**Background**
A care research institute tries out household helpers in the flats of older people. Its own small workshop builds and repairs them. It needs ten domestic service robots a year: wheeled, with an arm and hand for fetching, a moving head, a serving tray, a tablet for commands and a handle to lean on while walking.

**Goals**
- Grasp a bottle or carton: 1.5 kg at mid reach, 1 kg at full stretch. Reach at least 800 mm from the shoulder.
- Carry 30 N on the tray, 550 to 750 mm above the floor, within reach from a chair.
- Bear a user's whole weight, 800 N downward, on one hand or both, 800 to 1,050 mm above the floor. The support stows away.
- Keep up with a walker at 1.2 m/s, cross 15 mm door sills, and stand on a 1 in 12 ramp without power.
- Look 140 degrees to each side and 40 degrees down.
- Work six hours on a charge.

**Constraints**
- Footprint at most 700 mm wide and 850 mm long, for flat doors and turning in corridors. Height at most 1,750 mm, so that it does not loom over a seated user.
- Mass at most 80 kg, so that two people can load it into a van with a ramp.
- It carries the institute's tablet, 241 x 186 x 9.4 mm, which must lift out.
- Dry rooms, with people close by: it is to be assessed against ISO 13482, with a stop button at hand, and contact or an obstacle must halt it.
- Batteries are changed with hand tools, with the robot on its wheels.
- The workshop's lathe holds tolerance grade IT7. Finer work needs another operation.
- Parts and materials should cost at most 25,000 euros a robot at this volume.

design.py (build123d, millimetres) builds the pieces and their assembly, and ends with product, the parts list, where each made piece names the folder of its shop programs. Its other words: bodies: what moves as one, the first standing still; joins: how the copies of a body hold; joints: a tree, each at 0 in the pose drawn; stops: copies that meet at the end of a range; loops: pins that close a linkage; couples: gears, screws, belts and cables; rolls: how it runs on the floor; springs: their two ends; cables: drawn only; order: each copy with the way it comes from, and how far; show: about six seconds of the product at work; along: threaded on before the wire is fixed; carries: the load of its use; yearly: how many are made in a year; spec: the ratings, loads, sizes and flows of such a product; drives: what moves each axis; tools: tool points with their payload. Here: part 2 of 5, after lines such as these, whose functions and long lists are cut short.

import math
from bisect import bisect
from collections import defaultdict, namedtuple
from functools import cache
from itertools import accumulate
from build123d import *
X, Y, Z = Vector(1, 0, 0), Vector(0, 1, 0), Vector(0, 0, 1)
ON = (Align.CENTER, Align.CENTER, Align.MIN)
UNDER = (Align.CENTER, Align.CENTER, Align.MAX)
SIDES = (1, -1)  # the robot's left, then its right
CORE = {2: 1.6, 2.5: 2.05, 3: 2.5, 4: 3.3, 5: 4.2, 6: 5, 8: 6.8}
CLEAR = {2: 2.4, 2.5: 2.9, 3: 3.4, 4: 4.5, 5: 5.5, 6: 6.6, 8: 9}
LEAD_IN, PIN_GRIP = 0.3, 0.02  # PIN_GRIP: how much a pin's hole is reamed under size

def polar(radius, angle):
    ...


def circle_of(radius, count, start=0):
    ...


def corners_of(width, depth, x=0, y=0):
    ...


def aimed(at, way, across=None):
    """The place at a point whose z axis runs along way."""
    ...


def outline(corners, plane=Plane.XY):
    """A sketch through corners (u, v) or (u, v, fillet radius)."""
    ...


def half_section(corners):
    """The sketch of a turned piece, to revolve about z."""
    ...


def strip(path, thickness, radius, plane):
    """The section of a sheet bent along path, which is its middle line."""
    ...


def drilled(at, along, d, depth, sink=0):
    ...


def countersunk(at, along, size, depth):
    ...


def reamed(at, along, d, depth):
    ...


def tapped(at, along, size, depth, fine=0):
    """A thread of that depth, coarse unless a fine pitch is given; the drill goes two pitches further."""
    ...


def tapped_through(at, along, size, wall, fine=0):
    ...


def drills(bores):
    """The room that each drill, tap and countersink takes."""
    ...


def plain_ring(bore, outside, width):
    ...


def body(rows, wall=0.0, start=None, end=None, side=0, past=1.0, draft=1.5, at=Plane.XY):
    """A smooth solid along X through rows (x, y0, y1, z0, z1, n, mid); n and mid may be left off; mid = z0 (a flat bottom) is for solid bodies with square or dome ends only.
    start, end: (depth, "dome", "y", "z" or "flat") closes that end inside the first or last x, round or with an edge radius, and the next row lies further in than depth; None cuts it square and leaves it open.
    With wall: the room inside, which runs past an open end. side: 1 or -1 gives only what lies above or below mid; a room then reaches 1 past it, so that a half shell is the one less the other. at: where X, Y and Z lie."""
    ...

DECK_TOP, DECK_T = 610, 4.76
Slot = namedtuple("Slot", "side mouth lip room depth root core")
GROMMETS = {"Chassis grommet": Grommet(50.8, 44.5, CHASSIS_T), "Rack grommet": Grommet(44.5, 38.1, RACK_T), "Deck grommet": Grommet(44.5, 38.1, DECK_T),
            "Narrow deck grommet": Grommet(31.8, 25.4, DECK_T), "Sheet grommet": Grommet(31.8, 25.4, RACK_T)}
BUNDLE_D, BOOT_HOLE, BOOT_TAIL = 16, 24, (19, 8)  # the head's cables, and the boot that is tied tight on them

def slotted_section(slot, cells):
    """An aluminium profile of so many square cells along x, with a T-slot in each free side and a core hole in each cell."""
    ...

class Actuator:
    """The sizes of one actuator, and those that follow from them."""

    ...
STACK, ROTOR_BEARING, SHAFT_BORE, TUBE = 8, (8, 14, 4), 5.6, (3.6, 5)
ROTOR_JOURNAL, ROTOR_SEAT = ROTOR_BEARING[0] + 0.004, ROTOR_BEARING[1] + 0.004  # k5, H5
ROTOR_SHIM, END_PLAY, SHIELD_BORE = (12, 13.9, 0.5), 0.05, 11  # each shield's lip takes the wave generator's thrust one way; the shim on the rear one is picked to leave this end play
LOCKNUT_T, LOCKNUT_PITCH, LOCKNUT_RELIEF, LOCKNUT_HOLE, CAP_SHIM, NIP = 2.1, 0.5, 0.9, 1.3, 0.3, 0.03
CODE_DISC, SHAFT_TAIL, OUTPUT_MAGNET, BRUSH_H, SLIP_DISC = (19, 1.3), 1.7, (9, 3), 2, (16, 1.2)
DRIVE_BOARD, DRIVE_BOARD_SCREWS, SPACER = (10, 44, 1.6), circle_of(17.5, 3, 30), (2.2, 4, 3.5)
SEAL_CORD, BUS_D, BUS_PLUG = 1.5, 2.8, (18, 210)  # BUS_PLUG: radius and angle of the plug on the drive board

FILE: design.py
SMALL = Actuator("Small", case_d=58, bead_d=61, bead=1, link_d=64, spigot_d=60.4, collar=8.5, ring_length=17, band=18, band_d=68, radial=2.5, radial_length=8, radial_z=4.75,
                 ratio=100, spline_d=40, spline_w=5, spline_pcd=35, spline_holes=6, spline_screw=2.5, spline_screw_length=30, pitch_d=27.94, cup_length=17.2, boss_d=17.5, boss_bore=7, boss_pcd=12.5, boss_screw=2, boss_screw_length=8,
                 seat=2.5, nose_d=40.5, nose_bore=29.5, bearing=(35, 44, 5), bearing_z=7.2, nut_thread=34, nut_d=40, cap_pcd=51, cap_screw=2.5, cap_screws=4, cap_screw_length=8,
                 stator_d=30, gap_d=19, rotor_bore=12, winding=2.4, sleeve_length=15.5, lead_r=11.5, rear_pilot=1.2, dowel=(2, 6), dowel_r=6.8)
RADIAL_SCREWS, RADIAL_START = 6, 30  # they lie between the axial screws


def radial_spots(size, radius, start):
    """Points and inward directions of one row of radial screws, on the output's side of the split."""
    return [(Vector(x, y, size.radial_z), Vector(-x, -y, 0).normalized()) for x, y in circle_of(radius, RADIAL_SCREWS, start)]


def housing_profile(s):
    bore, pocket, nose, inner = s.nose_bore / 2, s.pocket_d / 2, s.nose_d / 2, s.inner_seat / 2
    back, step, screw, relief = s.sleeve_front - 2, s.bearing[0] / 2 + 1.3, s.nut_thread / 2, s.nut_relief / 2
    return [(bore, -s.seat), (pocket, -s.seat), (pocket, back, 0.5), (pocket + 2.5, back), (pocket + 2.5, -s.collar), (s.case_d / 2 - 0.015, -s.collar, 0.5), (s.case_d / 2 - 0.015, -s.bead),
            (s.bead_d / 2, -s.bead), (s.bead_d / 2, -s.split), (nose, -s.split), (nose, s.bearing_z - 1, 0.5), (step, s.bearing_z - 1), (step, s.bearing_z), (inner, s.bearing_z),
            (inner, s.bearing_end - LOCKNUT_RELIEF, 0.2), (relief, s.bearing_end - LOCKNUT_RELIEF), (relief, s.bearing_end), (screw, s.bearing_end), (screw, s.nose_end, LEAD_IN), (bore, s.nose_end)]


def housing_holes(s):
    holes = [tapped((x, y, -s.seat), Z, s.spline_screw, s.back + s.spline_screw_length + s.seat + 0.8) for x, y in circle_of(s.spline_pcd / 2, 6)]
    wall = min(s.case_d - s.spline_d, 14) / 2
    return holes + [tapped_through((p.X, p.Y, -p.Z), way, s.radial, wall) for p, way in radial_spots(s, s.case_d / 2, RADIAL_START)]


def bearing_nut_profile(s, bore):
    return [(bore / 2, 0), (s.nut_d / 2, 0), (s.nut_d / 2, LOCKNUT_T, LEAD_IN), (bore / 2, LOCKNUT_T)]


def bearing_nut_holes(s):
    """For a pin spanner."""
    return [drilled((x, y, LOCKNUT_T), -Z, LOCKNUT_HOLE, LOCKNUT_T + 0.5) for x, y in circle_of((s.nut_thread + s.nut_d) / 4, 4)]


def output_ring_profile(s):
    lip, gland, seat, case = s.nose_d / 2 + 0.2, s.nose_d / 2 + 1.25, s.outer_seat / 2, s.case_d / 2 - 0.015
    return [(gland, s.split, LEAD_IN), (s.bead_d / 2, s.split), (s.bead_d / 2, s.bead), (case, s.bead), (case, s.ring_end, 0.5), (seat, s.ring_end, LEAD_IN), (seat, s.bearing_z), (lip, s.bearing_z),
            (lip, s.split + 1.7), (gland, s.split + 1.7)]


def output_ring_holes(s):
    holes = [tapped((x, y, s.ring_end), -Z, s.cap_screw, s.cap_screw_length - s.cap_t + 0.8) for x, y in circle_of(s.cap_pcd / 2, s.cap_screws, 0 if s.cap_screws == 6 else 45)]
    return holes + [tapped_through(p, way, s.radial, (s.case_d - s.nose_d) / 2) for p, way in radial_spots(s, s.case_d / 2, RADIAL_START)]


def cap_profile(s):
    bore, spigot, rim, top, foot = s.boss_bore / 2, s.cap_spigot / 2, s.case_d / 2 - 0.25, s.ring_end + s.cap_t, s.bearing_end + CAP_SHIM
    return [(bore, s.cup_end, LEAD_IN), (s.cap_recess / 2, s.cup_end), (s.cap_recess / 2, foot), (spigot, foot, LEAD_IN), (spigot, s.ring_end), (rim, s.ring_end), (rim, top, 0.5),
            (s.boss_d / 2 + 4, top), (s.boss_d / 2 + 1, s.cup_end + s.cap_boss), (bore, s.cup_end + s.cap_boss, LEAD_IN)]


def dowel_spots(s):
    """Three dowels between the flexspline's screws carry the joint's torque into the cap."""
    return circle_of(s.dowel_r, 3, 30)


def cap_holes(s):
    holes = [drilled((b.at.X, b.at.Y, s.ring_end + s.cap_t), -Z, CLEAR[s.cap_screw], s.cap_t + 0.3) for b in output_ring_holes(s)[: s.cap_screws]]
    holes += [reamed((x, y, s.cup_end), Z, s.dowel[0] - PIN_GRIP, s.cap_boss + 1) for x, y in dowel_spots(s)]
    return holes + [tapped_through((x, y, s.cup_end), Z, s.boss_screw, s.cap_boss) for x, y in circle_of(s.boss_pcd / 2, 6)]


def hub_profile(s):
    bore, pilot, flange = TUBE[1] / 2 + 0.015, s.hub_pilot_d / 2, s.boss_d / 2
    return [(bore, s.hub_face, LEAD_IN), (flange, s.hub_face, LEAD_IN), (flange, s.hub_face + s.hub_flange), (pilot, s.hub_face + s.hub_flange), (pilot, s.cup_end + s.hub_pilot, LEAD_IN), (bore, s.cup_end + s.hub_pilot)]


def hub_holes(s):
    return [drilled((x, y, s.hub_face), Z, CLEAR[s.boss_screw], s.hub_flange + 0.3) for x, y in circle_of(s.boss_pcd / 2, 6)]


def front_shield_profile(s):
    seat, face, rim = ROTOR_SEAT / 2, s.spline_back, s.pilot_d / 2
    return [(seat - 1, face), (rim, face, LEAD_IN), (rim, s.sleeve_front), (seat + 1.5, s.sleeve_front), (seat + 1.5, s.front_bearing), (seat, s.front_bearing, LEAD_IN),
            (seat, face - 1), (seat - 1, face - 1)]


def rear_shield_profile(s):
    seat, spigot, top, step = ROTOR_SEAT / 2, s.rear_spigot / 2, s.rear_bearing + ROTOR_BEARING[2], s.sleeve_back + s.rear_pilot
    return [(SHIELD_BORE / 2, s.back), (s.spline_d / 2 - 0.015, s.back, 0.5), (s.spline_d / 2 - 0.015, s.sleeve_back), (spigot, s.sleeve_back), (spigot, step, 0.15), (seat + 1.5, step),
            (seat + 1.5, top), (seat, top, LEAD_IN), (seat, s.back + 1), (SHIELD_BORE / 2, s.back + 1)]


def sleeve_profile(s):
    bore, outside = s.sleeve_bore / 2, s.pilot_d / 2
    return [(bore - 1.2, s.sleeve_front), (outside, s.sleeve_front, LEAD_IN), (outside, s.sleeve_back, LEAD_IN), (bore, s.sleeve_back, 0.15), (bore, s.stack_front), (bore - 1.2, s.stack_front)]


def tie_holes(s, face, depth):
    """The six screws that run through shields, sleeve and circular spline."""
    return [drilled((x, y, face), Z, CLEAR[s.spline_screw], depth + 0.3) for x, y in circle_of(s.spline_pcd / 2, 6)]


def rear_shield_holes(s):
    thick = s.rear_shield + s.rear_pilot
    holes = [tapped_through((x, y, s.back), Z, 2, thick) for x, y in DRIVE_BOARD_SCREWS]
    return [*tie_holes(s, s.back, thick), *holes, drilled((0, s.lead_r, s.back), Z, 3.5, thick + 0.4)]


def rotor_shaft_profile(s):
    bore, journal, seat = SHAFT_BORE / 2, ROTOR_JOURNAL / 2, s.rotor_bore / 2 - 0.015
    front, rear, step = s.front_bearing, s.rear_bearing + ROTOR_BEARING[2], ROTOR_BEARING[0] / 2 + 0.7
    return [(bore, -s.seat), (journal, -s.seat, LEAD_IN), (journal, front), (step, front), (step, s.stack_front), (seat, s.stack_front, LEAD_IN), (seat, s.stack_back), (seat + 0.8, s.stack_back),
            (seat + 0.8, s.stack_back - 1), (step, s.stack_back - 1), (step, rear), (journal, rear), (journal, s.back - SHAFT_TAIL, LEAD_IN), (bore, s.back - SHAFT_TAIL)]


def link_ring_profile(s):
    bore, spigot = s.case_d / 2, s.spigot_d / 2
    return [(bore, s.bead, 0.4), (s.link_d / 2, s.bead), (s.link_d / 2, s.collar), (spigot, s.collar), (spigot, s.ring_length, 0.4), (bore, s.ring_length)]


def link_ring_holes(s):
    return [countersunk(p, way, s.radial, (s.link_d - s.case_d) / 2 + 0.3) for p, way in radial_spots(s, s.link_d / 2, 0)]


def turned(profile, holes=()):
    with BuildPart() as piece:
        revolve(half_section(profile), Axis.Z)
        if holes:
            add(drills(holes), mode=Mode.SUBTRACT)
    return piece.part


def make_housing(s):
    return turned(housing_profile(s), housing_holes(s))


def make_output_ring(s):
    return turned(output_ring_profile(s), output_ring_holes(s))


def make_output_cap(s):
    return turned(cap_profile(s), cap_holes(s))


def make_clamp_hub(s):
    return turned(hub_profile(s), hub_holes(s))


def make_front_shield(s):
    return turned(front_shield_profile(s), tie_holes(s, s.sleeve_front, s.shield))


def make_rear_shield(s):
    return turned(rear_shield_profile(s), rear_shield_holes(s))


def make_stator_sleeve(s):
    return turned(sleeve_profile(s), tie_holes(s, s.sleeve_back, s.sleeve_length))


def make_rotor_shaft(s):
    return turned(rotor_shaft_profile(s))


def make_link_ring(s):
    return turned(link_ring_profile(s), link_ring_holes(s))


def make_centre_tube(s):
    return plain_ring(*TUBE, s.cup_end + s.hub_pilot - s.tube_end)


def make_cable_bush(s):
    """Grips the bus cable where it leaves the centre tube."""
    return plain_ring(BUS_D, s.boss_bore, s.cap_boss - s.hub_pilot)


def make_joint_band(s):
    """Split, so that it springs over both rows of screws; its rib lies loose in the groove between the two connecting rings."""
    clear, outside, half, root, rib = s.link_d / 2 + 0.4, s.band_d / 2, s.band / 2, s.bead_d / 2 + 0.4, s.bead - 0.35
    with BuildPart() as band:
        revolve(outline([(clear, -half), (outside, -half, 1), (outside, half, 1), (clear, half), (clear, rib), (root, rib), (root, -rib), (clear, -rib)], Plane.XZ), Axis.Z)
        with Locations((0, outside, 0)):
            Box(0.8, 12, 2 * s.band, mode=Mode.SUBTRACT)
    return band.part


def make_circular_spline(s):
    with BuildPart() as ring:  # its fine teeth and the flexspline's are smooth faces here
        add(plain_ring(1.002 * s.pitch_d, s.spline_d, s.spline_w))
        with PolarLocations(s.spline_pcd / 2, s.spline_holes):
            Hole(CLEAR[s.spline_screw] / 2)
    return ring.part


def make_flexspline(s):
    r, wall, boss, bore, end = 0.4965 * s.pitch_d, 0.012 * s.pitch_d, s.boss_d / 2, s.boss_bore / 2, s.cup_end
    with BuildPart() as cup:
        revolve(half_section([(bore, end), (boss, end), (boss, end - wall), (r - wall / 2, end - wall, 3 * wall), (r - wall / 2, wall - s.seat), (r, -s.seat), (r, s.spline_back + 0.3), (r - 1.5 * wall, s.spline_back + 0.3),
                              (r - 1.5 * wall, end - 2 * wall, 2.4 * wall), (boss, end - 2 * wall), (boss, end - s.boss_t), (bore, end - s.boss_t)]), Axis.Z)
        with PolarLocations(s.boss_pcd / 2, 6):
            Hole(CLEAR[s.boss_screw] / 2)
        with Locations(*dowel_spots(s)):
            Hole(s.dowel[0] / 2 + 0.005)
    return cup.part


def make_wave_generator(s):
    race, mid, back, front = 0.475 * s.pitch_d, 0.41 * s.pitch_d, s.spline_back + 0.4, -s.seat
    groove, bore = 0.028 * s.pitch_d, ROTOR_JOURNAL / 2 + 0.011
    return turned([(bore, front), (mid - groove, front), (mid - groove, front - 1), (mid + groove, front - 1), (mid + groove, front), (race, front), (race, back), (bore + 0.7, back),
                   (bore + 0.7, s.spline_back - 1), (bore, s.spline_back - 1)])


def make_stator(s):
    bore, outside, front, back = s.gap_d / 2, s.stator_d / 2, s.stack_front, s.stack_back
    return turned([(bore, front), (bore + 0.3, front), (bore + 0.3, front + s.winding, 0.8), (outside - 2, front + s.winding, 0.8), (outside - 2, front), (outside, front), (outside, back), (outside - 2, back),
                   (outside - 2, back - s.winding, 0.8), (bore + 0.3, back - s.winding, 0.8), (bore + 0.3, back), (bore, back)])


def make_rotor(s):
    return plain_ring(s.rotor_bore, s.gap_d - 0.8, STACK)


def raceway(bore, outside, width, gap=0):
    """The inner ring's outside, with the groove that the balls run in."""
    land, groove = (bore / 2 + part * (outside - bore) + gap for part in (0.16, 0.11))
    return [(land, 0.3 * width), (groove, 0.4 * width), (groove, 0.6 * width), (land, 0.7 * width)]


def bearing_inner(bore, outside, width):
    race = raceway(bore, outside, width)
    return turned([(bore / 2, 0), (race[0][0], 0), *race, (race[0][0], width), (bore / 2, width)])


def bearing_outer(bore, outside, width):
    """With its balls and shields, which stand back from both faces."""
    balls, rim = raceway(bore, outside, width, 0.03)[::-1], outside / 2 - 0.16 * (outside - bore)
    return turned([(balls[0][0], 0.3), (rim, 0.3), (rim, 0), (outside / 2, 0), (outside / 2, width), (rim, width), (rim, width - 0.3), (balls[0][0], width - 0.3), *balls])


def make_bearing_nut(s):
    return turned(bearing_nut_profile(s, s.nut_thread), bearing_nut_holes(s))


def make_cap_shim(s):
    return plain_ring(s.cap_recess, s.bearing[1] - 0.2, CAP_SHIM + NIP)


def make_joint_seal(s):
    with BuildPart() as seal:
        Torus(s.nose_d / 2 + 0.625, SEAL_CORD / 2)
    return seal.part


def make_drive_board():
    with BuildPart() as board:
        add(plain_ring(*DRIVE_BOARD))
        with Locations(*DRIVE_BOARD_SCREWS):
            Hole(1.1, 5)
    return board.part


def make_code_disc():
    """Its reflecting track faces the optical sensor on the drive board's back."""
    return plain_ring(ROTOR_BEARING[0] + 0.03, *CODE_DISC)


def make_output_magnet():
    """Stands through the drive board, level with the angle sensor on its back."""
    return plain_ring(TUBE[1] + 0.05, *OUTPUT_MAGNET)


def make_slip_ring_brushes():
    return plain_ring(DRIVE_BOARD[0], SLIP_DISC[0], BRUSH_H)


def make_slip_ring_disc():
    """Its hub reaches into the brushes' ring, so that its flat back takes the bus cable's cores."""
    bore, rim, back = TUBE[1] / 2 + 0.025, SLIP_DISC[0] / 2, SLIP_DISC[1]
    return turned([(bore, -1.7), (4, -1.7), (4, 0), (rim, 0), (rim, back), (bore, back)])


# ---------------------------------------------------------------- torso: mast, chest panels, tray, tablet

MAST, MAST_Y, MAST_TOP = 40, (-10, 40), 1222  # two slotted posts, one behind the other
MAST_SLOT = Slot(side=40, mouth=8.2, lip=4.5, room=20, depth=12.2, root=11.6, core=CORE[8])
MAST_FOOT_W, MAST_FOOT_T, MAST_FOOT_LENGTH = 38.1, 12.7, 70  # under the deck, between its webs, which are welded on their outer faces there
PANEL_T = 5
FRONT_Y, REAR_Y = MAST_Y[0] - MAST / 2, MAST_Y[1] + MAST / 2  # the panels' inner faces
CHEST_HALF, CHEST_TOP, ELBOW_X, LEDGE_Z = 80, 1275, 264, 1031
CHEST = [(-CHEST_HALF, 776, 45), (-250, 690, 3), (-250, DECK_TOP + 1, 3), (258, DECK_TOP + 1, 6), (258, 626, 6), (104, 716, 8),
         (ELBOW_X, 920, 30), (ELBOW_X, LEDGE_Z, 12), (CHEST_HALF, LEDGE_Z, 3)]
PANEL_SCREWS_Z = {-1: (630, 1075, 1195), 1: (630, 1180)}  # front: behind the tray and the tie; rear: below and above the handle's plate
PANEL_SLEEVE, WASHER_M6, WASHER_M4 = (6.2, 9, PANEL_T), (6.4, 12, 1.6), (4.3, 9, 0.8)  # the sleeve keeps a screw from crushing the panel
FACING_T, PAD_T, PAD_D = 3, 6, 30  # tie and black plate stand off the chest on pads
TIE_HALF = 48
TIE = [(-TIE_HALF, CHEST_TOP, 14), (-TIE_HALF, 992, 20), (TIE_HALF, 1046, 25), (TIE_HALF, CHEST_TOP, 14)]
TIE_PADS = [(0, 1110), (0, 1240)]  # hook and loop, so that the tie pulls off the screws behind it
SLEEVE = [(76, LEDGE_Z - 3, 2), (76, 936, 2), (158, 934, 2), (68, 802, 4), (50, 800, 7), (52, 782, 4), (20, 742, 45), (48, 680, 38), (104, 684, 30), (106, 722, 6),
          (ELBOW_X - 5, 922, 30), (ELBOW_X - 5, LEDGE_Z - 3, 12)]
SLEEVE_PADS = [(110, 985), (225, 985), (75, 745)]
SHOULDER_TOP, SHOULDER_SLOPE, SHOULDER_LENGTH = (-96, 760), 27, 78

TRAY_R, TRAY_BACK, TRAY_CORNER, TRAY_H, TRAY_T, TRAY_DRAFT = 287, -40, 22, 33, 2.5, 3
TRAY_SCREWS = [(-205, -90), (0, -235), (205, -90)]  # under the mat
MAT_T, UNDERLAY_T, DIMPLE_D, DIMPLE_PITCH = 5, 3, 6, 16

SHELF_T, SHELF_BEND, STOP_FACE, STOP_DROP, SHELF_DROP = 3.04, 4, 256, 85, 55
SHELF_TOP = LEDGE_Z + SHELF_T
SHELF_SCREW_Z = LEDGE_Z - 35
STOP_AT, STOP_HOLE, STOP_TRAVEL, STOP_DEPTH = (STOP_FACE, sum(MAST_Y) / 2, 990), 22.3, 4, 47
WEDGE_X, WEDGE_BASE, WEDGE_SLOPE, WEDGE_RIM, WEDGE_T = 101, 168, 36.5, 5.5, 9.53
WEDGE_HEIGHT = WEDGE_BASE * math.tan(math.radians(WEDGE_SLOPE))
MIDDLE_Y = sum(MAST_Y) / 2
WEDGE_Y = (FRONT_Y + 1, REAR_Y - 1 - WEDGE_T)  # front faces of the two frames
WEDGE_SCREWS, CRADLE_SCREWS = (62, 108), (-44, 10)
SHELF_WIRE, PANEL_WIRE = (52, MIDDLE_Y), (50, 1120, BOOT_HOLE)  # cable holes
TABLET, TABLET_CORNER, SCREEN = (241, 186, 9.4), 12, (197, 148)
CRADLE, CRADLE_FLOOR, CRADLE_RIM, CRADLE_WALL, PLINTH_H, PLINTH_LENGTH = (248, 204), 3, 8, 2, 17, 160
TABLET_ALONG = 86  # the tablet's middle, down the slope from the wedge's peak
SLOPE_FRAME = Pos(WEDGE_X, MIDDLE_Y, SHELF_TOP + WEDGE_HEIGHT) * Rot(0, WEDGE_SLOPE, 0) * Pos(TABLET_ALONG, 0, 0)
FRAME_Y = [y + WEDGE_T / 2 for y in WEDGE_Y]

SPEAKER_BOX, SPEAKER_WALL, SPEAKER_Z, SPEAKER_LEAD = (48, 62, 112), 2.5, 84, (0, 18)
SPEAKER_PLACES = [Location((122, 4), 0), Location((-88, 15), 180)]
SPEAKER_D, SPEAKER_SPIGOT, SPEAKER_SCREWS = 40, 12, [(-12, 0), (8, 0)]
FLOOR_CAMERA_Z, FLOOR_CAMERA_AT, FLOOR_CAMERA_LOOK = 1120, (-5, 21, 76), (-8, -5, 3.5)  # over its foot: x up, y back, z out from the mast

MAST_HOLES = [tapped((0, 0, 0), Z, 8, 22), tapped((0, 0, MAST_TOP - DECK_TOP), -Z, 8, 22)]


def make_mast_post():
    with BuildPart() as post:
        extrude(slotted_section(MAST_SLOT, 1), MAST_TOP - DECK_TOP)
        add(drills(MAST_HOLES), mode=Mode.SUBTRACT)
    return post.part


MAST_FOOT_HOLES = [drilled((0, MAST_FOOT_T / 2, MAST_FOOT_LENGTH / 2 + y - MIDDLE_Y), -Y, CLEAR[8], MAST_FOOT_T + 1) for y in MAST_Y]


def make_mast_foot_plate():
    """Both posts are screwed down through it, so that the handle's moment reaches the webs without bending the deck."""
    with BuildPart() as plate:
        Box(MAST_FOOT_W, MAST_FOOT_T, MAST_FOOT_LENGTH, align=ON)
        add(drills(MAST_FOOT_HOLES), mode=Mode.SUBTRACT)
    return plate.part


def chest_panel(top, way, screws=(), wire=None):
    """Flat, lying as it is cut: y is the height above the floor."""
    with BuildPart() as panel:
        extrude(outline([(-CHEST_HALF, top, 22), *CHEST, (CHEST_HALF, top, 22)]), PANEL_T, dir=Z)
        with Locations(*[(0, z) for z in PANEL_SCREWS_Z[way]]):
            Hole(PANEL_SLEEVE[1] / 2 + 0.1, 2 * PANEL_T)
        if wire:
            with Locations(*[(0, z) for z in screws]):
                Hole(CLEAR[6] / 2, 2 * PANEL_T)
            with Locations(wire[:2]):
                Hole(wire[2] / 2, 2 * PANEL_T)
    return panel.part


def make_front_panel():
    return chest_panel(CHEST_TOP, -1)


def make_rear_panel():
    return chest_panel(MAST_TOP, 1, HANDLE_SCREWS_Z, PANEL_WIRE)


def make_tie():
    with BuildPart() as tie:
        extrude(outline(TIE), FACING_T, dir=Z)
    return tie.part


def make_sleeve_plate():
    """The black outline of a left arm with its hand on the hip."""
    with BuildPart() as plate:
        extrude(outline(SLEEVE), FACING_T, dir=Z)
    return plate.part


def make_facing_pad():
    with BuildPart() as pad:
        Cylinder(PAD_D / 2, PAD_T, align=ON)
    return pad.part


def make_shoulder_cover():
    with BuildPart() as cover:
        with BuildSketch():
            RectangleRounded(SHOULDER_LENGTH, REAR_Y - FRONT_Y - 0.3, 2, align=(Align.MAX, Align.MIN))
        extrude(amount=PAD_T)
    return cover.part


def tray_plan(inset, height=0):
    """The half-round outline, so far inside the rim's top edge."""
    with BuildSketch(Plane.XY.offset(height)) as plan:
        Circle(TRAY_R - inset)
        with Locations((0, TRAY_BACK - inset)):
            Rectangle(3 * TRAY_R, 2 * TRAY_R, align=(Align.CENTER, Align.MIN), mode=Mode.SUBTRACT)
        fillet([v for v in plan.vertices() if abs(v.Y - TRAY_BACK + inset) < 0.01], TRAY_CORNER - inset)
    return plan.sketch


TRAY_LEAN = math.tan(math.radians(TRAY_DRAFT))
TRAY_HOLES = [drilled((x, y, TRAY_T), -Z, CLEAR[4], TRAY_T + 1) for x, y in TRAY_SCREWS]


def tray_room(inset, floor, top, corner):
    with BuildPart() as room:
        loft([tray_plan(inset + (TRAY_H - z) * TRAY_LEAN, z) for z in (floor, top)], ruled=True)
        fillet(room.faces().sort_by(Axis.Z)[0].edges(), corner)
    return room.part


def make_tray():
    with BuildPart() as tray:
        add(tray_room(0, 0, TRAY_H, 3 + TRAY_T))
        add(tray_room(TRAY_T, TRAY_T, TRAY_H + 5, 3), mode=Mode.SUBTRACT)
        add(drills(TRAY_HOLES), mode=Mode.SUBTRACT)
    return tray.part


def make_tray_mat():
    """Pierced in staggered rows, which the underlay closes to dimples."""
    field, count = tray_plan(TRAY_T + 5 + DIMPLE_D + 2).face(), TRAY_R // DIMPLE_PITCH
    grid = [((i + j % 2 / 2) * DIMPLE_PITCH, TRAY_BACK - 2 - j * polar(DIMPLE_PITCH, 60)[1]) for i in range(-count, count + 1) for j in range(count + 1)]
    with BuildPart() as mat:
        with BuildSketch():
            add(tray_plan(TRAY_T + 5))
            with Locations(*[spot for spot in grid if field.is_inside(spot)]):
                Circle(DIMPLE_D / 2, mode=Mode.SUBTRACT)
        extrude(amount=MAT_T)
    return mat.part


def make_tray_underlay():
    """Levels the mat over the three screw heads"""
    with BuildPart() as underlay:
        extrude(tray_plan(TRAY_T + 5), UNDERLAY_T)
        with Locations(*TRAY_SCREWS):
            Hole(WASHER_M4[1] / 2 + 2, 2 * UNDERLAY_T)
    return underlay.part


def make_tablet_shelf():
    """Hangs on the mast, lies on both panels' edges, and turns down to carry the stop button."""
    top, inner, outer = SHELF_TOP - SHELF_T / 2, MAST / 2 + SHELF_T / 2, STOP_FACE - SHELF_T / 2
    with BuildPart() as shelf:
        path = [(inner, SHELF_TOP - SHELF_DROP), (inner, top), (outer, top), (outer, SHELF_TOP - STOP_DROP)]
        extrude(strip(path, SHELF_T, SHELF_BEND, Plane.XZ.offset(-FRONT_Y - 1)), REAR_Y - FRONT_Y - 2, dir=Y)
        with BuildSketch(Plane.XY.offset(LEDGE_Z)):
            with Locations((WEDGE_X - 4, FRONT_Y - PANEL_T)):
                RectangleRounded(STOP_FACE - WEDGE_X - 10, REAR_Y - FRONT_Y + 2 * PANEL_T, 2, align=Align.MIN)
        extrude(amount=SHELF_T)
        with Locations((*SHELF_WIRE, SHELF_TOP)):
            Hole(GROMMETS["Sheet grommet"].hole / 2, SHELF_T + 1)
        with Locations(*[(WEDGE_X + x, y, SHELF_TOP) for x in WEDGE_SCREWS for y in FRAME_Y]):
            Hole(CLEAR[4] / 2, SHELF_T + 1)
        with Locations(*[aimed((inner, y, SHELF_SCREW_Z), X) for y in MAST_Y]):
            Hole(CLEAR[6] / 2, SHELF_T)
        with Locations(aimed(STOP_AT, X)):
            Hole(STOP_HOLE / 2, SHELF_T + 1)
    return shelf.part


WEDGE_DOWN = Vector(*polar(1, -WEDGE_SLOPE))
WEDGE_HOLES = [tapped_through((x, 0, WEDGE_T / 2), Y, 4, WEDGE_RIM) for x in WEDGE_SCREWS]
WEDGE_HOLES += [tapped_through(Vector(0, WEDGE_HEIGHT, WEDGE_T / 2) + WEDGE_DOWN * (TABLET_ALONG + s), WEDGE_DOWN.cross(Z), 4, WEDGE_RIM) for s in CRADLE_SCREWS]


def wedge_outline(inset, radius):
    sharp, peak = math.radians(WEDGE_SLOPE / 2), math.radians(45 - WEDGE_SLOPE / 2)
    return [(inset, inset, radius), (WEDGE_BASE - inset / math.tan(sharp), inset, radius), (inset, WEDGE_HEIGHT - inset / math.tan(peak), radius)]


def make_wedge_frame():
    with BuildPart() as frame:
        extrude(outline(wedge_outline(0, 7)), WEDGE_T, dir=Z)
        extrude(outline(wedge_outline(WEDGE_RIM, 4)), WEDGE_T, dir=Z, mode=Mode.SUBTRACT)
        add(drills(WEDGE_HOLES), mode=Mode.SUBTRACT)
    return frame.part


def make_tablet_cradle():
    """A shallow tray on a plinth, with a hollow wedge under it that fills the room between the two frames."""
    length, width = TABLET[0] + 0.8, TABLET[1] + 0.8
    between = WEDGE_Y[1] - WEDGE_Y[0] - WEDGE_T - 0.6
    side = Plane(SLOPE_FRAME.inverse() * aimed((WEDGE_X, WEDGE_Y[1] - 0.3, SHELF_TOP), -Y, X))
    with BuildPart() as cradle:
        with BuildSketch(Plane.XY.offset(PLINTH_H)):
            RectangleRounded(*CRADLE, TABLET_CORNER)
        extrude(amount=CRADLE_FLOOR + CRADLE_RIM)
        chamfer(cradle.faces().sort_by(Axis.Z)[0].edges(), 2)
        with BuildSketch():
            with Locations((10, 0)):
                RectangleRounded(PLINTH_LENGTH, FRAME_Y[1] - FRAME_Y[0] + WEDGE_T, 3)
        extrude(amount=PLINTH_H)
        extrude(outline([(0, 0.5, 7), *wedge_outline(0.5, 7)[1:2], (0, WEDGE_HEIGHT + 2, 7)], side), between)
        extrude(outline(wedge_outline(CRADLE_WALL + 0.5, 5), side.offset(CRADLE_WALL)), between - 2 * CRADLE_WALL, mode=Mode.SUBTRACT)
        with BuildSketch(Plane.XY.offset(PLINTH_H + CRADLE_FLOOR)):
            RectangleRounded(length, width, TABLET_CORNER)
        extrude(amount=CRADLE_RIM, mode=Mode.SUBTRACT)
        with Locations((0, CRADLE[1] / 2 - 4, PLINTH_H)):  # a finger notch in the rear rim
            Cylinder(18, CRADLE_FLOOR + CRADLE_RIM, align=ON, mode=Mode.SUBTRACT)
        with Locations((CRADLE[0] / 2, 0, PLINTH_H + CRADLE_FLOOR)):  # the gap for the tablet's charging plug
            Box(10, 32, CRADLE_RIM, align=ON, mode=Mode.SUBTRACT)
        with BuildSketch(Plane.XY.offset(-6)):
            with Locations((10, 0)):
                RectangleRounded(PLINTH_LENGTH - 20, between - 8, 6)
        extrude(amount=PLINTH_H + CRADLE_FLOOR + 7, mode=Mode.SUBTRACT)
        add(drills([countersunk((s, y - MIDDLE_Y, PLINTH_H + CRADLE_FLOOR), -Z, 4, PLINTH_H + CRADLE_FLOOR) for s in CRADLE_SCREWS for y in FRAME_Y]), mode=Mode.SUBTRACT)
    return cradle.part


def make_tablet():
    with BuildPart() as tablet:
        with BuildSketch():
            RectangleRounded(*TABLET[:2], TABLET_CORNER)
        extrude(amount=TABLET[2])
        chamfer(tablet.faces().sort_by(Axis.Z)[0].edges(), 4)
        with Locations((0, 0, TABLET[2])):
            Box(SCREEN[0] + 2.2, SCREEN[1] + 2.2, 1, align=UNDER, mode=Mode.SUBTRACT)
        with Locations((TABLET[0] / 2 - 11, 0, TABLET[2])):
            Cylinder(5.5, 0.6, align=UNDER, mode=Mode.SUBTRACT)  # home button
    return tablet.part


def make_tablet_screen():
    with BuildPart() as screen:
        with Locations((0, 0, TABLET[2])):
            Box(*SCREEN, 1, align=UNDER)
    return screen.part


def make_stop_button_body():
    with BuildPart() as button:
        Cylinder(18, 7, align=ON)  # the yellow collar
        Cylinder(11, 20, align=UNDER)
        Cylinder(13, 14, align=ON)
        with Locations((0, 0, 14)):
            Hole(7.05, 8 + STOP_TRAVEL)
    return button.part


def make_stop_button_head():
    with BuildPart() as head:
        revolve(outline([(0, 6), (7, 6), (7, 14 + STOP_TRAVEL), (17, 14 + STOP_TRAVEL, 1), (17, 30, 6), (0, 32)], Plane.XZ), Axis.Z)
    return head.part


def make_stop_button_nut():
    return plain_ring(22, 29, 6)

def make_stop_button_contacts():
    with BuildPart() as block:
        with Locations((0, 0, -13)):
            Box(30, 38, STOP_DEPTH - 13, align=UNDER)
            Cylinder(11, 7, align=UNDER, mode=Mode.SUBTRACT)
    return block.part


def make_speaker_box():
    """Stands on the deck; the driver looks along +x."""
    depth, width, height = SPEAKER_BOX
    with BuildPart() as box:
        Box(depth, width, height, align=ON)
        fillet([e for e in box.edges() if e.center().Z > 1], 9)
        with Locations((0, 0, 10)):
            Box(depth - 3 * SPEAKER_WALL, width - 3 * SPEAKER_WALL, height - 10 - 2 * SPEAKER_WALL, align=ON, mode=Mode.SUBTRACT)
        with Locations(aimed((depth / 2, 0, SPEAKER_Z), X)):
            CounterBoreHole(SPEAKER_D / 2 - 2.5, SPEAKER_D / 2 + 0.2, 2, 8)
        with Locations(*[(x, y, 0) for x, y in SPEAKER_SCREWS]):
            Hole(2.8 / 2, 11)
        with Locations(SPEAKER_LEAD):  # the spigot lines the deck's hole
            Cylinder(SPEAKER_SPIGOT / 2, DECK_T + 2, align=UNDER)
            Hole(3, 11)
    return box.part


def make_speaker():
    rim = SPEAKER_D / 2
    with BuildPart() as speaker:
        revolve(outline([(0, -16), (11, -16), (11, -8), (rim - 3, -2), (rim - 3, 0), (rim, 0), (rim, 2), (rim - 3, 2), (8, -2), (5, 1, 6), (0, 1)], Plane.XZ), Axis.Z)
    return speaker.part


def make_floor_camera():
    """A USB camera on a stalk, whose foot lies on z = 0; it looks past the chest's edge, ahead of the arm and down to the floor"""
    root = Vector(-22, 0, 2)
    with BuildPart() as camera:
        with Locations((-8, 0, 0)):
            Box(52, 30, 3, align=ON)
        with Locations(aimed(root, Vector(FLOOR_CAMERA_AT) - root)):
            Cylinder(5, (Vector(FLOOR_CAMERA_AT) - root).length, align=ON)
        with Locations(aimed(FLOOR_CAMERA_AT, FLOOR_CAMERA_LOOK)):
            Cylinder(12, 26)
        Hole(CLEAR[6] / 2, 4)
    return camera.part


# In a case's coordinates z is the wheel's axis, the worm lies along y at +x, and the stepper stands at +y.

NECK_Y, NECK_PLATE_T, PAN_POSE = 10, 9.53, -5
MODULE, WHEEL_TEETH, WORM_D, WORM_BACKLASH = 0.8, 36, 12, 0.12
WORM_X, WORM_LEAD = (WORM_D + MODULE * WHEEL_TEETH) / 2, math.pi * MODULE
CASE_X, CASE_Y, CASE_Z, CASE_TOP, CASE_CORNER = (-23, 44), 26, 22, 19, 3
CAVITY_D, NECK_BEARING, BEARING_Z = 33, (10, 19, 5), 14
NECK_SEAT = NECK_BEARING[1] - 0.008
COVER_D, COVER_SCREWS = 45, circle_of(19.6, 4, 45)
WORM_BEARING, WORM_SHIM = (8, 16, 5), (14, 20, 0.5)  # two bearings take the worm's thrust, between the bore's shoulder and a shim on the stepper's pilot
WORM_ROOM, WORM_Z, STEPPER_PILOT = WORM_BEARING[1] + 0.01, (2.5, 42), 22  # WORM_Z: both ends, along the stepper's shaft
WORM_DEPTH = WORM_Z[1] + 0.05  # the shim is picked to leave this end play
WORM_BORE, WORM_PIN_Z, WORM_PIN, WORM_PIN_PLAY = 5.4, 11, (2, 12), 0.2  # the worm stands clear of the stepper's shaft, whose cross pin drives it through two wider holes
STEPPER, STEPPER_LENGTH, STEPPER_PITCH = 42.3, 34, 31  # NEMA 17
PAN_Z = MAST_TOP + NECK_PLATE_T + CASE_Z
TILT_GAP, SHAFT_SOCKET = 6, 11
TILT_Z = PAN_Z + CASE_Z + TILT_GAP + CASE_X[1]
PAN_SCREWS = [(-18, -21), (-18, 21), (38, -20), (38, 8)]
BRACKET_RISE, TILT_BRACKET_T, TILT_BRACKET_W, BRACKET_SCREWS = 39, 7.94, 36, (-11, 11)
BRACKET_X = CASE_Z + 3 + TILT_BRACKET_T / 2
HOME_D, HOME_PITCH, HOME_Z, SHAFT_BAR = 5, 0.5, -7, 12.7  # the home switch has the M5x0.5 thread of IEC 60947-5-2
VANE_R, VANE_T = (11.4, 8.8), 4.76  # its wide half faces the home switch on one side of home and its narrow half on the other, so a search starts the right way
STOP_PIN_R, STOP_PIN, STOP_PINS = 13, (3, 14), {"pan": (0,), "tilt": (134, 242)}  # the wheel's cross pin meets them just past each end of the travel
GEAR_W, GEAR_HUB, GEAR_BORE, GEAR_PIN_Z = 8, (18, 12), SHAFT_BAR + 0.02, 8
PAN_FRAME = Pos(0, NECK_Y, PAN_Z)
TURNED_FRAME = Pos(0, NECK_Y, TILT_Z) * Rot(0, 0, PAN_POSE)
TILT_FRAME = TURNED_FRAME * Rot(0, 90, 0)
STEPPER_FRAME = aimed((WORM_X, CASE_Y, 0), -Y, X)  # z runs along the stepper's shaft


def case_holes(tilt):
    holes = [tapped((x, y, CASE_TOP), -Z, 2.5, 6.5) for x, y in COVER_SCREWS]
    holes += [tapped((WORM_X + x, CASE_Y, z), -Y, 3, 6.8) for x, z in corners_of(STEPPER_PITCH, STEPPER_PITCH)]
    holes += [tapped_through((CASE_X[0], 0, HOME_Z), X, HOME_D, -CASE_X[0] - CAVITY_D / 2, fine=HOME_PITCH)]
    if not tilt:
        return holes + [drilled((x, y, CASE_TOP), -Z, CLEAR[4], CASE_TOP + CASE_Z + 1) for x, y in PAN_SCREWS]
    return holes + [reamed((CASE_X[1], 0, 0), -X, NECK_BEARING[0], SHAFT_SOCKET + 1), *[drilled((CASE_X[1] - SHAFT_SOCKET / 2, 0, z), Z * way, 3, abs(z)) for z, way in ((CASE_TOP, -1), (-CASE_Z, 1))]]


def case_plan(z=0):
    return outline([(x, y, CASE_CORNER) for x, y in ((CASE_X[0], -CASE_Y), (CASE_X[1], -CASE_Y), (CASE_X[1], CASE_Y), (CASE_X[0], CASE_Y))], Plane.XY.offset(z))


def gear_case(tilt):
    with BuildPart() as case:
        extrude(case_plan(-CASE_Z), CASE_Z + CASE_TOP, dir=Z)
        seat, shoulder = NECK_SEAT / 2, NECK_BEARING[1] / 2 - 1.5
        revolve(half_section([(0, CASE_TOP), (CAVITY_D / 2, CASE_TOP), (CAVITY_D / 2, -BEARING_Z), (seat, -BEARING_Z), (seat, -BEARING_Z - NECK_BEARING[2]), (shoulder, -BEARING_Z - NECK_BEARING[2]),
                              (shoulder, -CASE_Z), (0, -CASE_Z)]), Axis.Z, mode=Mode.SUBTRACT)
        with Locations(STEPPER_FRAME):
            Cylinder(WORM_BEARING[1] / 2 - 1.5, WORM_Z[1] + 1, align=ON, mode=Mode.SUBTRACT)
            Cylinder(WORM_ROOM / 2, WORM_DEPTH, align=ON, mode=Mode.SUBTRACT)
            Cylinder(STEPPER_PILOT / 2 + 0.02, WORM_Z[0], align=ON, mode=Mode.SUBTRACT)
        add(drills(case_holes(tilt)), mode=Mode.SUBTRACT)
    return case.part


def make_pan_case():
    return gear_case(False)


def make_tilt_case():
    return gear_case(True)


COVER_PROFILE = [(NECK_BEARING[1] / 2 - 1.5, CASE_Z), (COVER_D / 2, CASE_Z, 0.5), (COVER_D / 2, CASE_TOP), (CAVITY_D / 2 - 0.02, CASE_TOP), (CAVITY_D / 2 - 0.02, BEARING_Z, 0.5),
                 (NECK_SEAT / 2, BEARING_Z, LEAD_IN), (NECK_SEAT / 2, BEARING_Z + NECK_BEARING[2]), (NECK_BEARING[1] / 2 - 1.5, BEARING_Z + NECK_BEARING[2])]
COVER_HOLES = [drilled((x, y, CASE_Z), -Z, CLEAR[2.5], CASE_Z - CASE_TOP + 0.2) for x, y in COVER_SCREWS]
COVER_HOLES += [reamed((*polar(STOP_PIN_R, a), BEARING_Z), Z, STOP_PIN[0] - PIN_GRIP, 6.3) for angles in STOP_PINS.values() for a in angles]


def make_gear_cover():
    return turned(COVER_PROFILE, COVER_HOLES)


def neck_shaft_profile(low, high):
    journal, middle = NECK_BEARING[0] / 2, SHAFT_BAR / 2
    return [(0, low), (journal, low, 0.5), (journal, -BEARING_Z), (middle, -BEARING_Z, LEAD_IN), (middle, BEARING_Z, LEAD_IN), (journal, BEARING_Z), (journal, high, 0.5), (0, high)]


PAN_SHAFT = neck_shaft_profile(1 - CASE_Z, CASE_Z + TILT_GAP + SHAFT_SOCKET)
TILT_SHAFT = neck_shaft_profile(-BRACKET_X - TILT_BRACKET_T / 2, BRACKET_X + TILT_BRACKET_T / 2)
GEAR_PIN = drilled((-GEAR_HUB[0] / 2, 0, GEAR_PIN_Z), X, 3, GEAR_HUB[0] + 1)
SHAFT_PIN = drilled((-GEAR_BORE / 2, 0, GEAR_PIN_Z), X, 3, GEAR_BORE + 1)
PAN_SHAFT_HOLES = [SHAFT_PIN, drilled((-NECK_BEARING[0] / 2, 0, CASE_Z + TILT_GAP + SHAFT_SOCKET / 2), X, 3, NECK_BEARING[0] + 1)]
TILT_SHAFT_HOLES = [SHAFT_PIN, *[drilled((0, -NECK_BEARING[0] / 2, side * BRACKET_X), Y, 3, NECK_BEARING[0] + 1) for side in SIDES]]


def make_pan_shaft():
    return turned(PAN_SHAFT, PAN_SHAFT_HOLES)


def make_tilt_shaft():
    return turned(TILT_SHAFT, TILT_SHAFT_HOLES)


WHEEL_HELIX = math.degrees(math.atan(MODULE / WORM_D))
WHEEL_TIP = MODULE * (WHEEL_TEETH + 2) / 2
GEAR_BLANK = [(GEAR_BORE / 2, -GEAR_W / 2, LEAD_IN), (WHEEL_TIP, -GEAR_W / 2), (WHEEL_TIP, GEAR_W / 2), (GEAR_HUB[0] / 2, GEAR_W / 2), (GEAR_HUB[0] / 2, GEAR_HUB[1], 0.5), (GEAR_BORE / 2, GEAR_HUB[1], LEAD_IN)]


def gear_outline():
    """Involute teeth at 20 degrees, with a gap on +x."""
    pitch, pressure = MODULE * WHEEL_TEETH / 2, math.radians(20)
    base, root = pitch * math.cos(pressure), pitch - 1.25 * MODULE
    involute = lambda r: math.tan(a := math.acos(min(base / r, 1))) - a
    half = lambda r: math.degrees((WORM_LEAD - WORM_BACKLASH) / 4 / pitch + involute(pitch) - involute(r))
    with BuildSketch(Plane.XY.offset(-GEAR_W / 2)) as gear:
        with BuildLine():
            for k in range(WHEEL_TEETH):
                middle, step = (k + 0.5) * 360 / WHEEL_TEETH, 360 / WHEEL_TEETH
                for way in SIDES:
                    ThreePointArc(*[polar(r, middle + way * half(r)) for r in (root, pitch, WHEEL_TIP)])
                Line(polar(WHEEL_TIP, middle - half(WHEEL_TIP)), polar(WHEEL_TIP, middle + half(WHEEL_TIP)))
                Line(polar(root, middle + half(root)), polar(root, middle + step - half(root)))
        make_face()
    return gear.sketch


def make_worm_wheel():
    twist = math.degrees(GEAR_W * math.tan(math.radians(WHEEL_HELIX)) / (MODULE * WHEEL_TEETH / 2))
    with BuildPart() as wheel:
        add(Solid.extrude_linear_with_rotation(gear_outline().face().rotate(Axis.Z, -twist / 2), (0, 0, 0), Z * GEAR_W, twist))
        revolve(half_section([(0, 0), (GEAR_HUB[0] / 2, 0), GEAR_BLANK[4], (0, GEAR_HUB[1])]), Axis.Z)
        Hole(GEAR_BORE / 2)
        add(drills([GEAR_PIN]), mode=Mode.SUBTRACT)
    return wheel.part


WORM_TIP, WORM_ROOT = WORM_D / 2 + MODULE, WORM_D / 2 - 1.25 * MODULE
WORM_HUB, WORM_THREAD, WORM_NECK, WORM_JOURNAL = (8, 14), (19, 33), WORM_ROOT - 0.2, WORM_BEARING[0] / 2 + 0.003
WORM_SEATS = (WORM_Z[0] + WORM_BEARING[2], WORM_Z[1] - WORM_BEARING[2])
WORM_BLANK = [(WORM_BORE / 2, WORM_Z[0], LEAD_IN), (WORM_JOURNAL, WORM_Z[0], LEAD_IN), (WORM_JOURNAL, WORM_SEATS[0]), (WORM_NECK, WORM_SEATS[0]), (WORM_NECK, WORM_HUB[0]), (WORM_TIP, WORM_HUB[0], LEAD_IN),
              (WORM_TIP, WORM_HUB[1]), (WORM_NECK, WORM_HUB[1]), (WORM_NECK, WORM_THREAD[0]), (WORM_TIP, WORM_THREAD[0]), (WORM_TIP, WORM_THREAD[1]), (WORM_NECK, WORM_THREAD[1]),
              (WORM_NECK, WORM_SEATS[1]), (WORM_JOURNAL, WORM_SEATS[1]), (WORM_JOURNAL, WORM_Z[1], LEAD_IN), (WORM_BORE / 2, WORM_Z[1])]
WORM_CROSS_HOLE = drilled((0, WORM_TIP, WORM_PIN_Z), -Y, WORM_PIN[0] + WORM_PIN_PLAY, 2 * WORM_TIP + 1)
WORM_GAP = (WORM_LEAD + WORM_BACKLASH) / 2 - 2.5 * MODULE * math.tan(math.radians(20))  # the groove's width at its root


def make_worm():
    """Single start, right hand; a tooth faces the wheel at the mesh."""
    flank = (WORM_TIP + 0.2 - WORM_ROOT) * math.tan(math.radians(20))
    gap = [(WORM_ROOT, -WORM_GAP / 2), (WORM_TIP + 0.2, -WORM_GAP / 2 - flank), (WORM_TIP + 0.2, WORM_GAP / 2 + flank), (WORM_ROOT, WORM_GAP / 2)]
    with BuildPart() as turn:
        with BuildLine():
            Helix(WORM_LEAD, WORM_LEAD, WORM_D / 2)
        sweep(outline(gap, Plane.XZ), is_frenet=True)
    with BuildPart() as worm:
        revolve(half_section(WORM_BLANK), Axis.Z)
        for k in range(-4, 4):
            add(turn.part.moved(Pos(0, 0, CASE_Y + k * WORM_LEAD)), mode=Mode.SUBTRACT)
        add(drills([WORM_CROSS_HOLE]), mode=Mode.SUBTRACT)
    return worm.part


def make_stepper():
    with BuildPart() as stepper:
        Box(STEPPER, STEPPER, STEPPER_LENGTH, align=UNDER)
        chamfer(stepper.edges().filter_by(Axis.Z), 4)
        Cylinder(STEPPER_PILOT / 2, 2, align=ON)
        with Locations((0, 0, 2)):
            Hole(2.55, 30)
        with Locations(*corners_of(STEPPER_PITCH, STEPPER_PITCH)):
            Hole(CLEAR[3] / 2)
    return stepper.part


def make_stepper_shaft():
    with BuildPart() as shaft:
        with Locations((0, 0, -27.9)):
            Cylinder(2.49, 27.9 + 24, align=ON)
        with Locations(aimed((0, 0, WORM_PIN_Z), Y)):
            Hole((WORM_PIN[0] - PIN_GRIP) / 2, 5)
    return shaft.part


VANE_HOLES = [drilled((0, 0, VANE_T), -Z, SHAFT_BAR + 0.1, VANE_T + 1)]


def make_home_vane():
    with BuildPart() as vane:
        with BuildSketch():
            Circle(VANE_R[0])
            split(bisect_by=Plane.XZ)
            Circle(VANE_R[1])
        extrude(amount=VANE_T)
        add(drills(VANE_HOLES), mode=Mode.SUBTRACT)
    return vane.part


def make_home_switch():
    """A threaded inductive switch that looks at the vane's rim; z = 0 is the case's face."""
    return turned([(0, -11), (HOME_D / 2, -11), (HOME_D / 2, 0), (4, 0), (4, 3, 0.5), (0, 3)])


TILT_BRACKET_HOLES = [reamed((0, 0, TILT_BRACKET_T), -Z, NECK_BEARING[0], TILT_BRACKET_T + 1), drilled((-10, 0, TILT_BRACKET_T / 2), X, 3, 21)]
TILT_BRACKET_HOLES += [tapped((x, BRACKET_RISE, TILT_BRACKET_T / 2), -Y, 4, 10) for x in BRACKET_SCREWS]


def make_tilt_bracket():
    half = TILT_BRACKET_W / 2
    with BuildPart() as bracket:
        extrude(outline([(-10, -10, 6), (10, -10, 6), (10, 8, 10), (half, 22, 10), (half, BRACKET_RISE), (-half, BRACKET_RISE), (-half, 22, 10), (-10, 8, 10)]), TILT_BRACKET_T, dir=Z)
        add(drills(TILT_BRACKET_HOLES), mode=Mode.SUBTRACT)
    return bracket.part


NECK_PLATE_HOLES = [countersunk((0, y - NECK_Y, NECK_PLATE_T), -Z, 8, NECK_PLATE_T + 1) for y in MAST_Y]
NECK_PLATE_HOLES += [tapped_through((x, y, NECK_PLATE_T), -Z, 4, NECK_PLATE_T) for x, y in PAN_SCREWS]


def make_neck_plate():
    with BuildPart() as plate:
        extrude(outline([(-45, FRONT_Y + 1 - NECK_Y, 4), (47, FRONT_Y + 1 - NECK_Y, 4), (47, REAR_Y - 1 - NECK_Y, 4), (-45, REAR_Y - 1 - NECK_Y, 4)]), NECK_PLATE_T, dir=Z)
        add(drills(NECK_PLATE_HOLES), mode=Mode.SUBTRACT)
    return plate.part


# ---------------------------------------------------------------- walking handle, folded down behind the rear panel

# Raised, the grips stand over the tail, each in line with a castor. They are rated 800 N downward, a user's whole weight, on one grip or on both.
# The robot leads a walker with its arm drawn in.
HANDLE_Z, HANDLE_OUT, HANDLE_LENGTH = 995, 38, 270
HANDLE_SWING, OVERRUN = 75, 1  # the stops lie a little past both index holes
FOLDED, RAISED = -90, HANDLE_SWING - 90
HANDLE_SCREWS_Z = (HANDLE_Z - 172, HANDLE_Z + 36)
BACK_PLATE, SECTOR_T, SECTOR_R, STEM_T, STEM_W, CHEEK_LENGTH = (44, 240, 6.35), 9.53, 156, 7.94, (32, 56), 215  # STEM_W: at the pivot, and from the plunger on
INDEX_R, INDEX_D, INDEX_TRAVEL, INDEX_THREAD, CHECK_R, PIVOT_D = 140, 12, 12, 33, 34, 8
PLUNGER_D, PLUNGER_PITCH = 20, 1.5
LEVER_TUBE, LEVER_WALL, LEVER_ENDS = 38.1, 3, (SECTOR_R + 6, HANDLE_LENGTH + 22)
BUSH, BUSH_FLANGE, HUB_D, BOSS_D = (12, 8), (16, 2), 22.225, 31.75  # two bushes, a hub's length apart, take the twist of a load on one grip
HUB_LENGTH = LEVER_TUBE - 2 * BUSH_FLANGE[1] - 0.4
BAR_D, BAR_WALL, BAR_LENGTH, GRIP_D, GRIP_LENGTH = 22.225, 3, 240, 31, 100
HANDLE_FRAME = aimed((0, REAR_Y + PANEL_T + HANDLE_OUT, HANDLE_Z), X, Y)  # x points back, y up, z along the pivot
BOSS_Z = SECTOR_T / 2 + 0.5
BACK_PLATE_Z = sum(HANDLE_SCREWS_Z) / 2


def make_handle_back_plate():
    with BuildPart() as plate:
        with BuildSketch():
            RectangleRounded(*BACK_PLATE[:2], 8)
            with Locations(*[(0, z - BACK_PLATE_Z) for z in HANDLE_SCREWS_Z]):
                Circle(CLEAR[6] / 2, mode=Mode.SUBTRACT)
        extrude(amount=BACK_PLATE[2])
    return plate.part


SECTOR_HOLES = [drilled((*polar(INDEX_R, a), SECTOR_T), -Z, INDEX_D + 0.1, SECTOR_T + 1) for a in (FOLDED, RAISED)]


def make_handle_sector():
    """Two index holes, a slot whose ends stop the handle, and a window that saves weight."""
    back = BACK_PLATE[2] - HANDLE_OUT
    with BuildPart() as sector:
        with BuildSketch():
            add(outline([(back, 20), (back, -2 * SECTOR_R), polar(2 * SECTOR_R, RAISED + 4), (16, 20, 15)]))
            Circle(SECTOR_R, mode=Mode.INTERSECT)
            for radius, past, width in ((CHECK_R, OVERRUN - 0.4, PIVOT_D + 0.5), (88, -12, 60)):
                with BuildLine(mode=Mode.PRIVATE) as arc:
                    CenterArc((0, 0), radius, FOLDED - past, HANDLE_SWING + 2 * past)
                SlotArc(arc.wire(), width, mode=Mode.SUBTRACT)
            Circle(HUB_D / 2 + 0.1, mode=Mode.SUBTRACT)
        extrude(amount=SECTOR_T, dir=Z)
        add(drills(SECTOR_HOLES), mode=Mode.SUBTRACT)
    return sector.part


HUB_HOLES = [reamed((0, 0, HUB_LENGTH), -Z, BUSH[0], HUB_LENGTH + 1)]
STEM_HOLES = [reamed((0, -y, STEM_T), -Z, PIVOT_D - PIN_GRIP, STEM_T + 1) for y in (0, CHECK_R)]
BOSS_HOLES = [tapped_through((0, 0, INDEX_THREAD), -Z, PLUNGER_D, INDEX_THREAD, fine=PLUNGER_PITCH)]
LEVER_HOLES = [drilled((LEVER_TUBE / 2, 0, HANDLE_LENGTH - LEVER_ENDS[0]), -X, 22.5, LEVER_TUBE + 1)]
LEVER_HOLES += [drilled((0, LEVER_TUBE / 2, HANDLE_LENGTH - LEVER_ENDS[0]), -Y, 3, LEVER_TUBE + 1)]  # for the bar's pin
BAR_HOLES = [drilled((-BAR_D / 2, 0, BAR_LENGTH / 2), X, 3, BAR_D + 1)]


def make_handle_hub():
    with BuildPart() as hub:
        Cylinder(HUB_D / 2, HUB_LENGTH, align=ON)
        add(drills(HUB_HOLES), mode=Mode.SUBTRACT)
    return hub.part


def make_handle_stem():
    """One of the two cheeks that reach from the handle's tube over the sector to the hub."""
    narrow, wide = (width / 2 for width in STEM_W)
    edge = [(narrow, narrow, 15), (wide, -INDEX_R, 200), (wide, -CHEEK_LENGTH, 20)]
    with BuildPart() as stem:
        with BuildSketch():
            add(outline([(-x, y, r) for x, y, r in edge] + edge[::-1]))
            with Locations((0, -INDEX_R)):
                Circle(BOSS_D / 2 + 0.1, mode=Mode.SUBTRACT)
        extrude(amount=STEM_T)
        add(drills(STEM_HOLES), mode=Mode.SUBTRACT)
    return stem.part


BOX_CORNER = 0.4


def box_tube(width, height, wall, length):
    with BuildPart() as tube:
        with BuildSketch():
            RectangleRounded(width, height, BOX_CORNER)
            Rectangle(width - 2 * wall, height - 2 * wall, mode=Mode.SUBTRACT)
        extrude(amount=length)
    return tube.part


def make_handle_tube():
    with BuildPart() as tube:
        add(box_tube(LEVER_TUBE, LEVER_TUBE, LEVER_WALL, LEVER_ENDS[1] - LEVER_ENDS[0]))
        add(drills(LEVER_HOLES), mode=Mode.SUBTRACT)
    return tube.part


def make_tube_plug():
    """Its head lies on z = 0."""
    ribs = LEVER_TUBE - 2 * LEVER_WALL + 0.06
    with BuildPart() as plug:
        Box(LEVER_TUBE, LEVER_TUBE, 4, align=ON)
        fillet([e for e in plug.edges() if e.center().Z > 1], 3)
        Box(ribs, ribs, 9, align=UNDER)
        Box(ribs - 4, ribs - 4, 9, align=UNDER, mode=Mode.SUBTRACT)
    return plug.part


def make_plunger_boss():
    with BuildPart() as boss:
        Cylinder(BOSS_D / 2, INDEX_THREAD, align=ON)
        add(drills(BOSS_HOLES), mode=Mode.SUBTRACT)
    return boss.part


def make_handle_bar():
    with BuildPart() as bar:
        add(plain_ring(BAR_D - 2 * BAR_WALL, BAR_D, BAR_LENGTH))
        add(drills(BAR_HOLES), mode=Mode.SUBTRACT)
    return bar.part


def make_handle_grip():
    with BuildPart() as grip:
        revolve(outline([(BAR_D / 2 - 0.9, 0), (GRIP_D / 2, 0, 1.5), (GRIP_D / 2, GRIP_LENGTH, 3), (0, GRIP_LENGTH), (0, GRIP_LENGTH - 3), (BAR_D / 2 - 0.9, GRIP_LENGTH - 3)], Plane.XZ), Axis.Z)
    return grip.part


def make_handle_bush():
    """Its flange lies on z = 0."""
    bore, seat, (flange, thick) = PIVOT_D / 2 + 0.025, BUSH[0] / 2 + 0.02, BUSH_FLANGE
    return turned([(bore, thick - BUSH[1]), (seat, thick - BUSH[1]), (seat, 0), (flange / 2, 0), (flange / 2, thick), (bore, thick)])


def make_plunger_body():
    with BuildPart() as plunger:
        Cylinder(PLUNGER_D / 2, INDEX_THREAD, align=UNDER)
        with BuildSketch():
            RegularPolygon(11, 6, major_radius=False)
        extrude(amount=10)
        Hole(INDEX_D / 2 + 0.03)
    return plunger.part


def make_plunger_pin():
    tip, pin = -INDEX_THREAD - INDEX_TRAVEL, INDEX_D / 2 - 0.02
    return turned([(0, tip), (pin, tip, 0.6), (pin, 10), (10, 10), (10, 20), (16.5, 30), (16.5, 42, 5), (0, 42)])


# ---------------------------------------------------------------- head (its origin is the middle of the shell)

HEAD_RISE, HEAD_AHEAD = 118, 18  # from the tilt axis
HEAD_HALF, HEAD_WALL, HEAD_SEAM = 112, 3.5, 22  # the wall at the sides; it thins in proportion where the head is smaller
HEAD_ROWS = [(x, *sizes, 2.2, 16) for x, *sizes in ((0, -98, 103, -90, 103), (25, -96, 102, -90, 102), (50, -90, 98, -88, 99), (75, -81, 90, -83, 91), (95, -72, 79, -74, 83), (106, -65, 70, -63, 76),
                                                (HEAD_HALF, -54, 60, -48, 66))]
HEAD_ROWS = [(-x, *rest) for x, *rest in HEAD_ROWS[:0:-1]] + HEAD_ROWS
NECK_GAP = (80, 116, 26)  # the opening underneath: width, depth and its middle
EYE_X, EYE_Y, EYE_Z, EYE_YAW, EYE_PITCH = 57, -86, 29, 20, 6
EYE_D, LENS_D, EYE_DEPTH, BROW_R, BROW_W = 56, 42, 11, 33, 4.5
BROWS = ((55, 140), (-135, 160))  # start and sweep of the two slits, from the outer corner upward
SMILE_R, SMILE_Z, SMILE_SWEEP, SMILE_W = 52, -48, 72, 7
NOSE = (0, -58, 2, 40)  # a ball that only just stands out of the face
EAR_Y, EAR_Z, EAR_D, EAR_T, EAR_GAP, EAR_PEG = 8, 18, 120, 4, 4, 14
CAMERA, CAMERA_FACE = (29, 29, 30), -20
FRAME_T, FRAME_BEND = 3.04, 4
FRAME_FOOT = BRACKET_RISE - HEAD_RISE
FRAME_HALF, FRAME_TOP, FRAME_TONGUE = HEAD_HALF - HEAD_WALL, 52, -83
SHELL_SCREWS = [(y, z) for y in (-4, 33) for z in (-2, 38)]  # under the ears
SENSOR, SENSOR_AT, SENSOR_FOOT_Y = (180, 35, 25), (-56, 113), -78.5
SENSOR_NOTCH, FOOT_RIVETS = (18, 38, -66), ((-68, 82), (-62, 90), (-55, 97))  # the heads on its foot's hinge


def eye_frame(side):
    """z looks out of the face, x toward the outer corner."""
    look = Vector(side * math.tan(math.radians(EYE_YAW)), -1, math.tan(math.radians(EYE_PITCH))).normalized()
    return aimed((side * EYE_X, EYE_Y, EYE_Z), look, (Z.cross(look) * side).normalized())


@cache
def head_body(wall):
    return scale(body(HEAD_ROWS, draft=0), 1 - wall / HEAD_HALF, about=(0, 0, 0), mode=Mode.PRIVATE)


def head_shell(way):
    """The half of the hollow head that lies that way along y from the seam."""
    with BuildPart() as shell:
        add(head_body(0))
        if way < 0:
            with Locations(NOSE[:3]):
                Sphere(NOSE[3] + 1.5)
        add(head_body(HEAD_WALL), mode=Mode.SUBTRACT)
        split(bisect_by=Plane((0, HEAD_SEAM + 0.15 * way, 0), z_dir=Y * way))
        with BuildSketch(Plane.XY.offset(-45)):
            with Locations((0, NECK_GAP[2])):
                RectangleRounded(*NECK_GAP[:2], 14)
        extrude(amount=-70, mode=Mode.SUBTRACT)
        with Locations(*[aimed((side * HEAD_HALF, y, z), X * side) for side in SIDES for y, z in SHELL_SCREWS if (y - HEAD_SEAM) * way > 0]):
            Hole(CLEAR[3] / 2, HEAD_WALL + 2)
    return shell.part


def smile(width, depth):
    """An arc of that width, from outside the face to that depth."""
    with BuildPart() as groove:
        with BuildSketch(Plane.XZ.offset(40)):
            with BuildLine(mode=Mode.PRIVATE) as arc:
                CenterArc((0, SMILE_Z + SMILE_R), SMILE_R, -90 - SMILE_SWEEP / 2, SMILE_SWEEP)
            SlotArc(arc.wire(), width)
        extrude(amount=70)
        add(head_body(depth), mode=Mode.SUBTRACT)
    return groove.part


def make_face_shell():
    with BuildPart() as face:
        add(head_shell(-1))
        for side in SIDES:
            with Locations(eye_frame(side)):
                Cylinder(EYE_D / 2 + 0.2, 40, mode=Mode.SUBTRACT)
            with BuildSketch(Plane(eye_frame(side))):
                for start, sweep in BROWS:
                    with BuildLine(mode=Mode.PRIVATE) as brow:
                        CenterArc((0, 0), BROW_R, side * start, side * sweep)
                    SlotArc(brow.wire(), BROW_W)
            extrude(amount=22, both=True, mode=Mode.SUBTRACT)
            with Locations(aimed((side * HEAD_HALF, EAR_Y, EAR_Z), X * side)):
                Hole(EAR_PEG / 2 + 0.1, HEAD_WALL + 2)
        add(smile(SMILE_W + 5, 2 * HEAD_WALL + 1) & head_body(HEAD_WALL / 2))
        add(smile(SMILE_W, HEAD_WALL + 1), mode=Mode.SUBTRACT)
        with BuildSketch(Plane.XY.offset(FRAME_TOP)):
            with Locations((0, SENSOR_NOTCH[2])):
                RectangleRounded(*SENSOR_NOTCH[:2], 5)
        extrude(amount=50, mode=Mode.SUBTRACT)
    return face.part


def make_rear_shell():
    return head_shell(1)
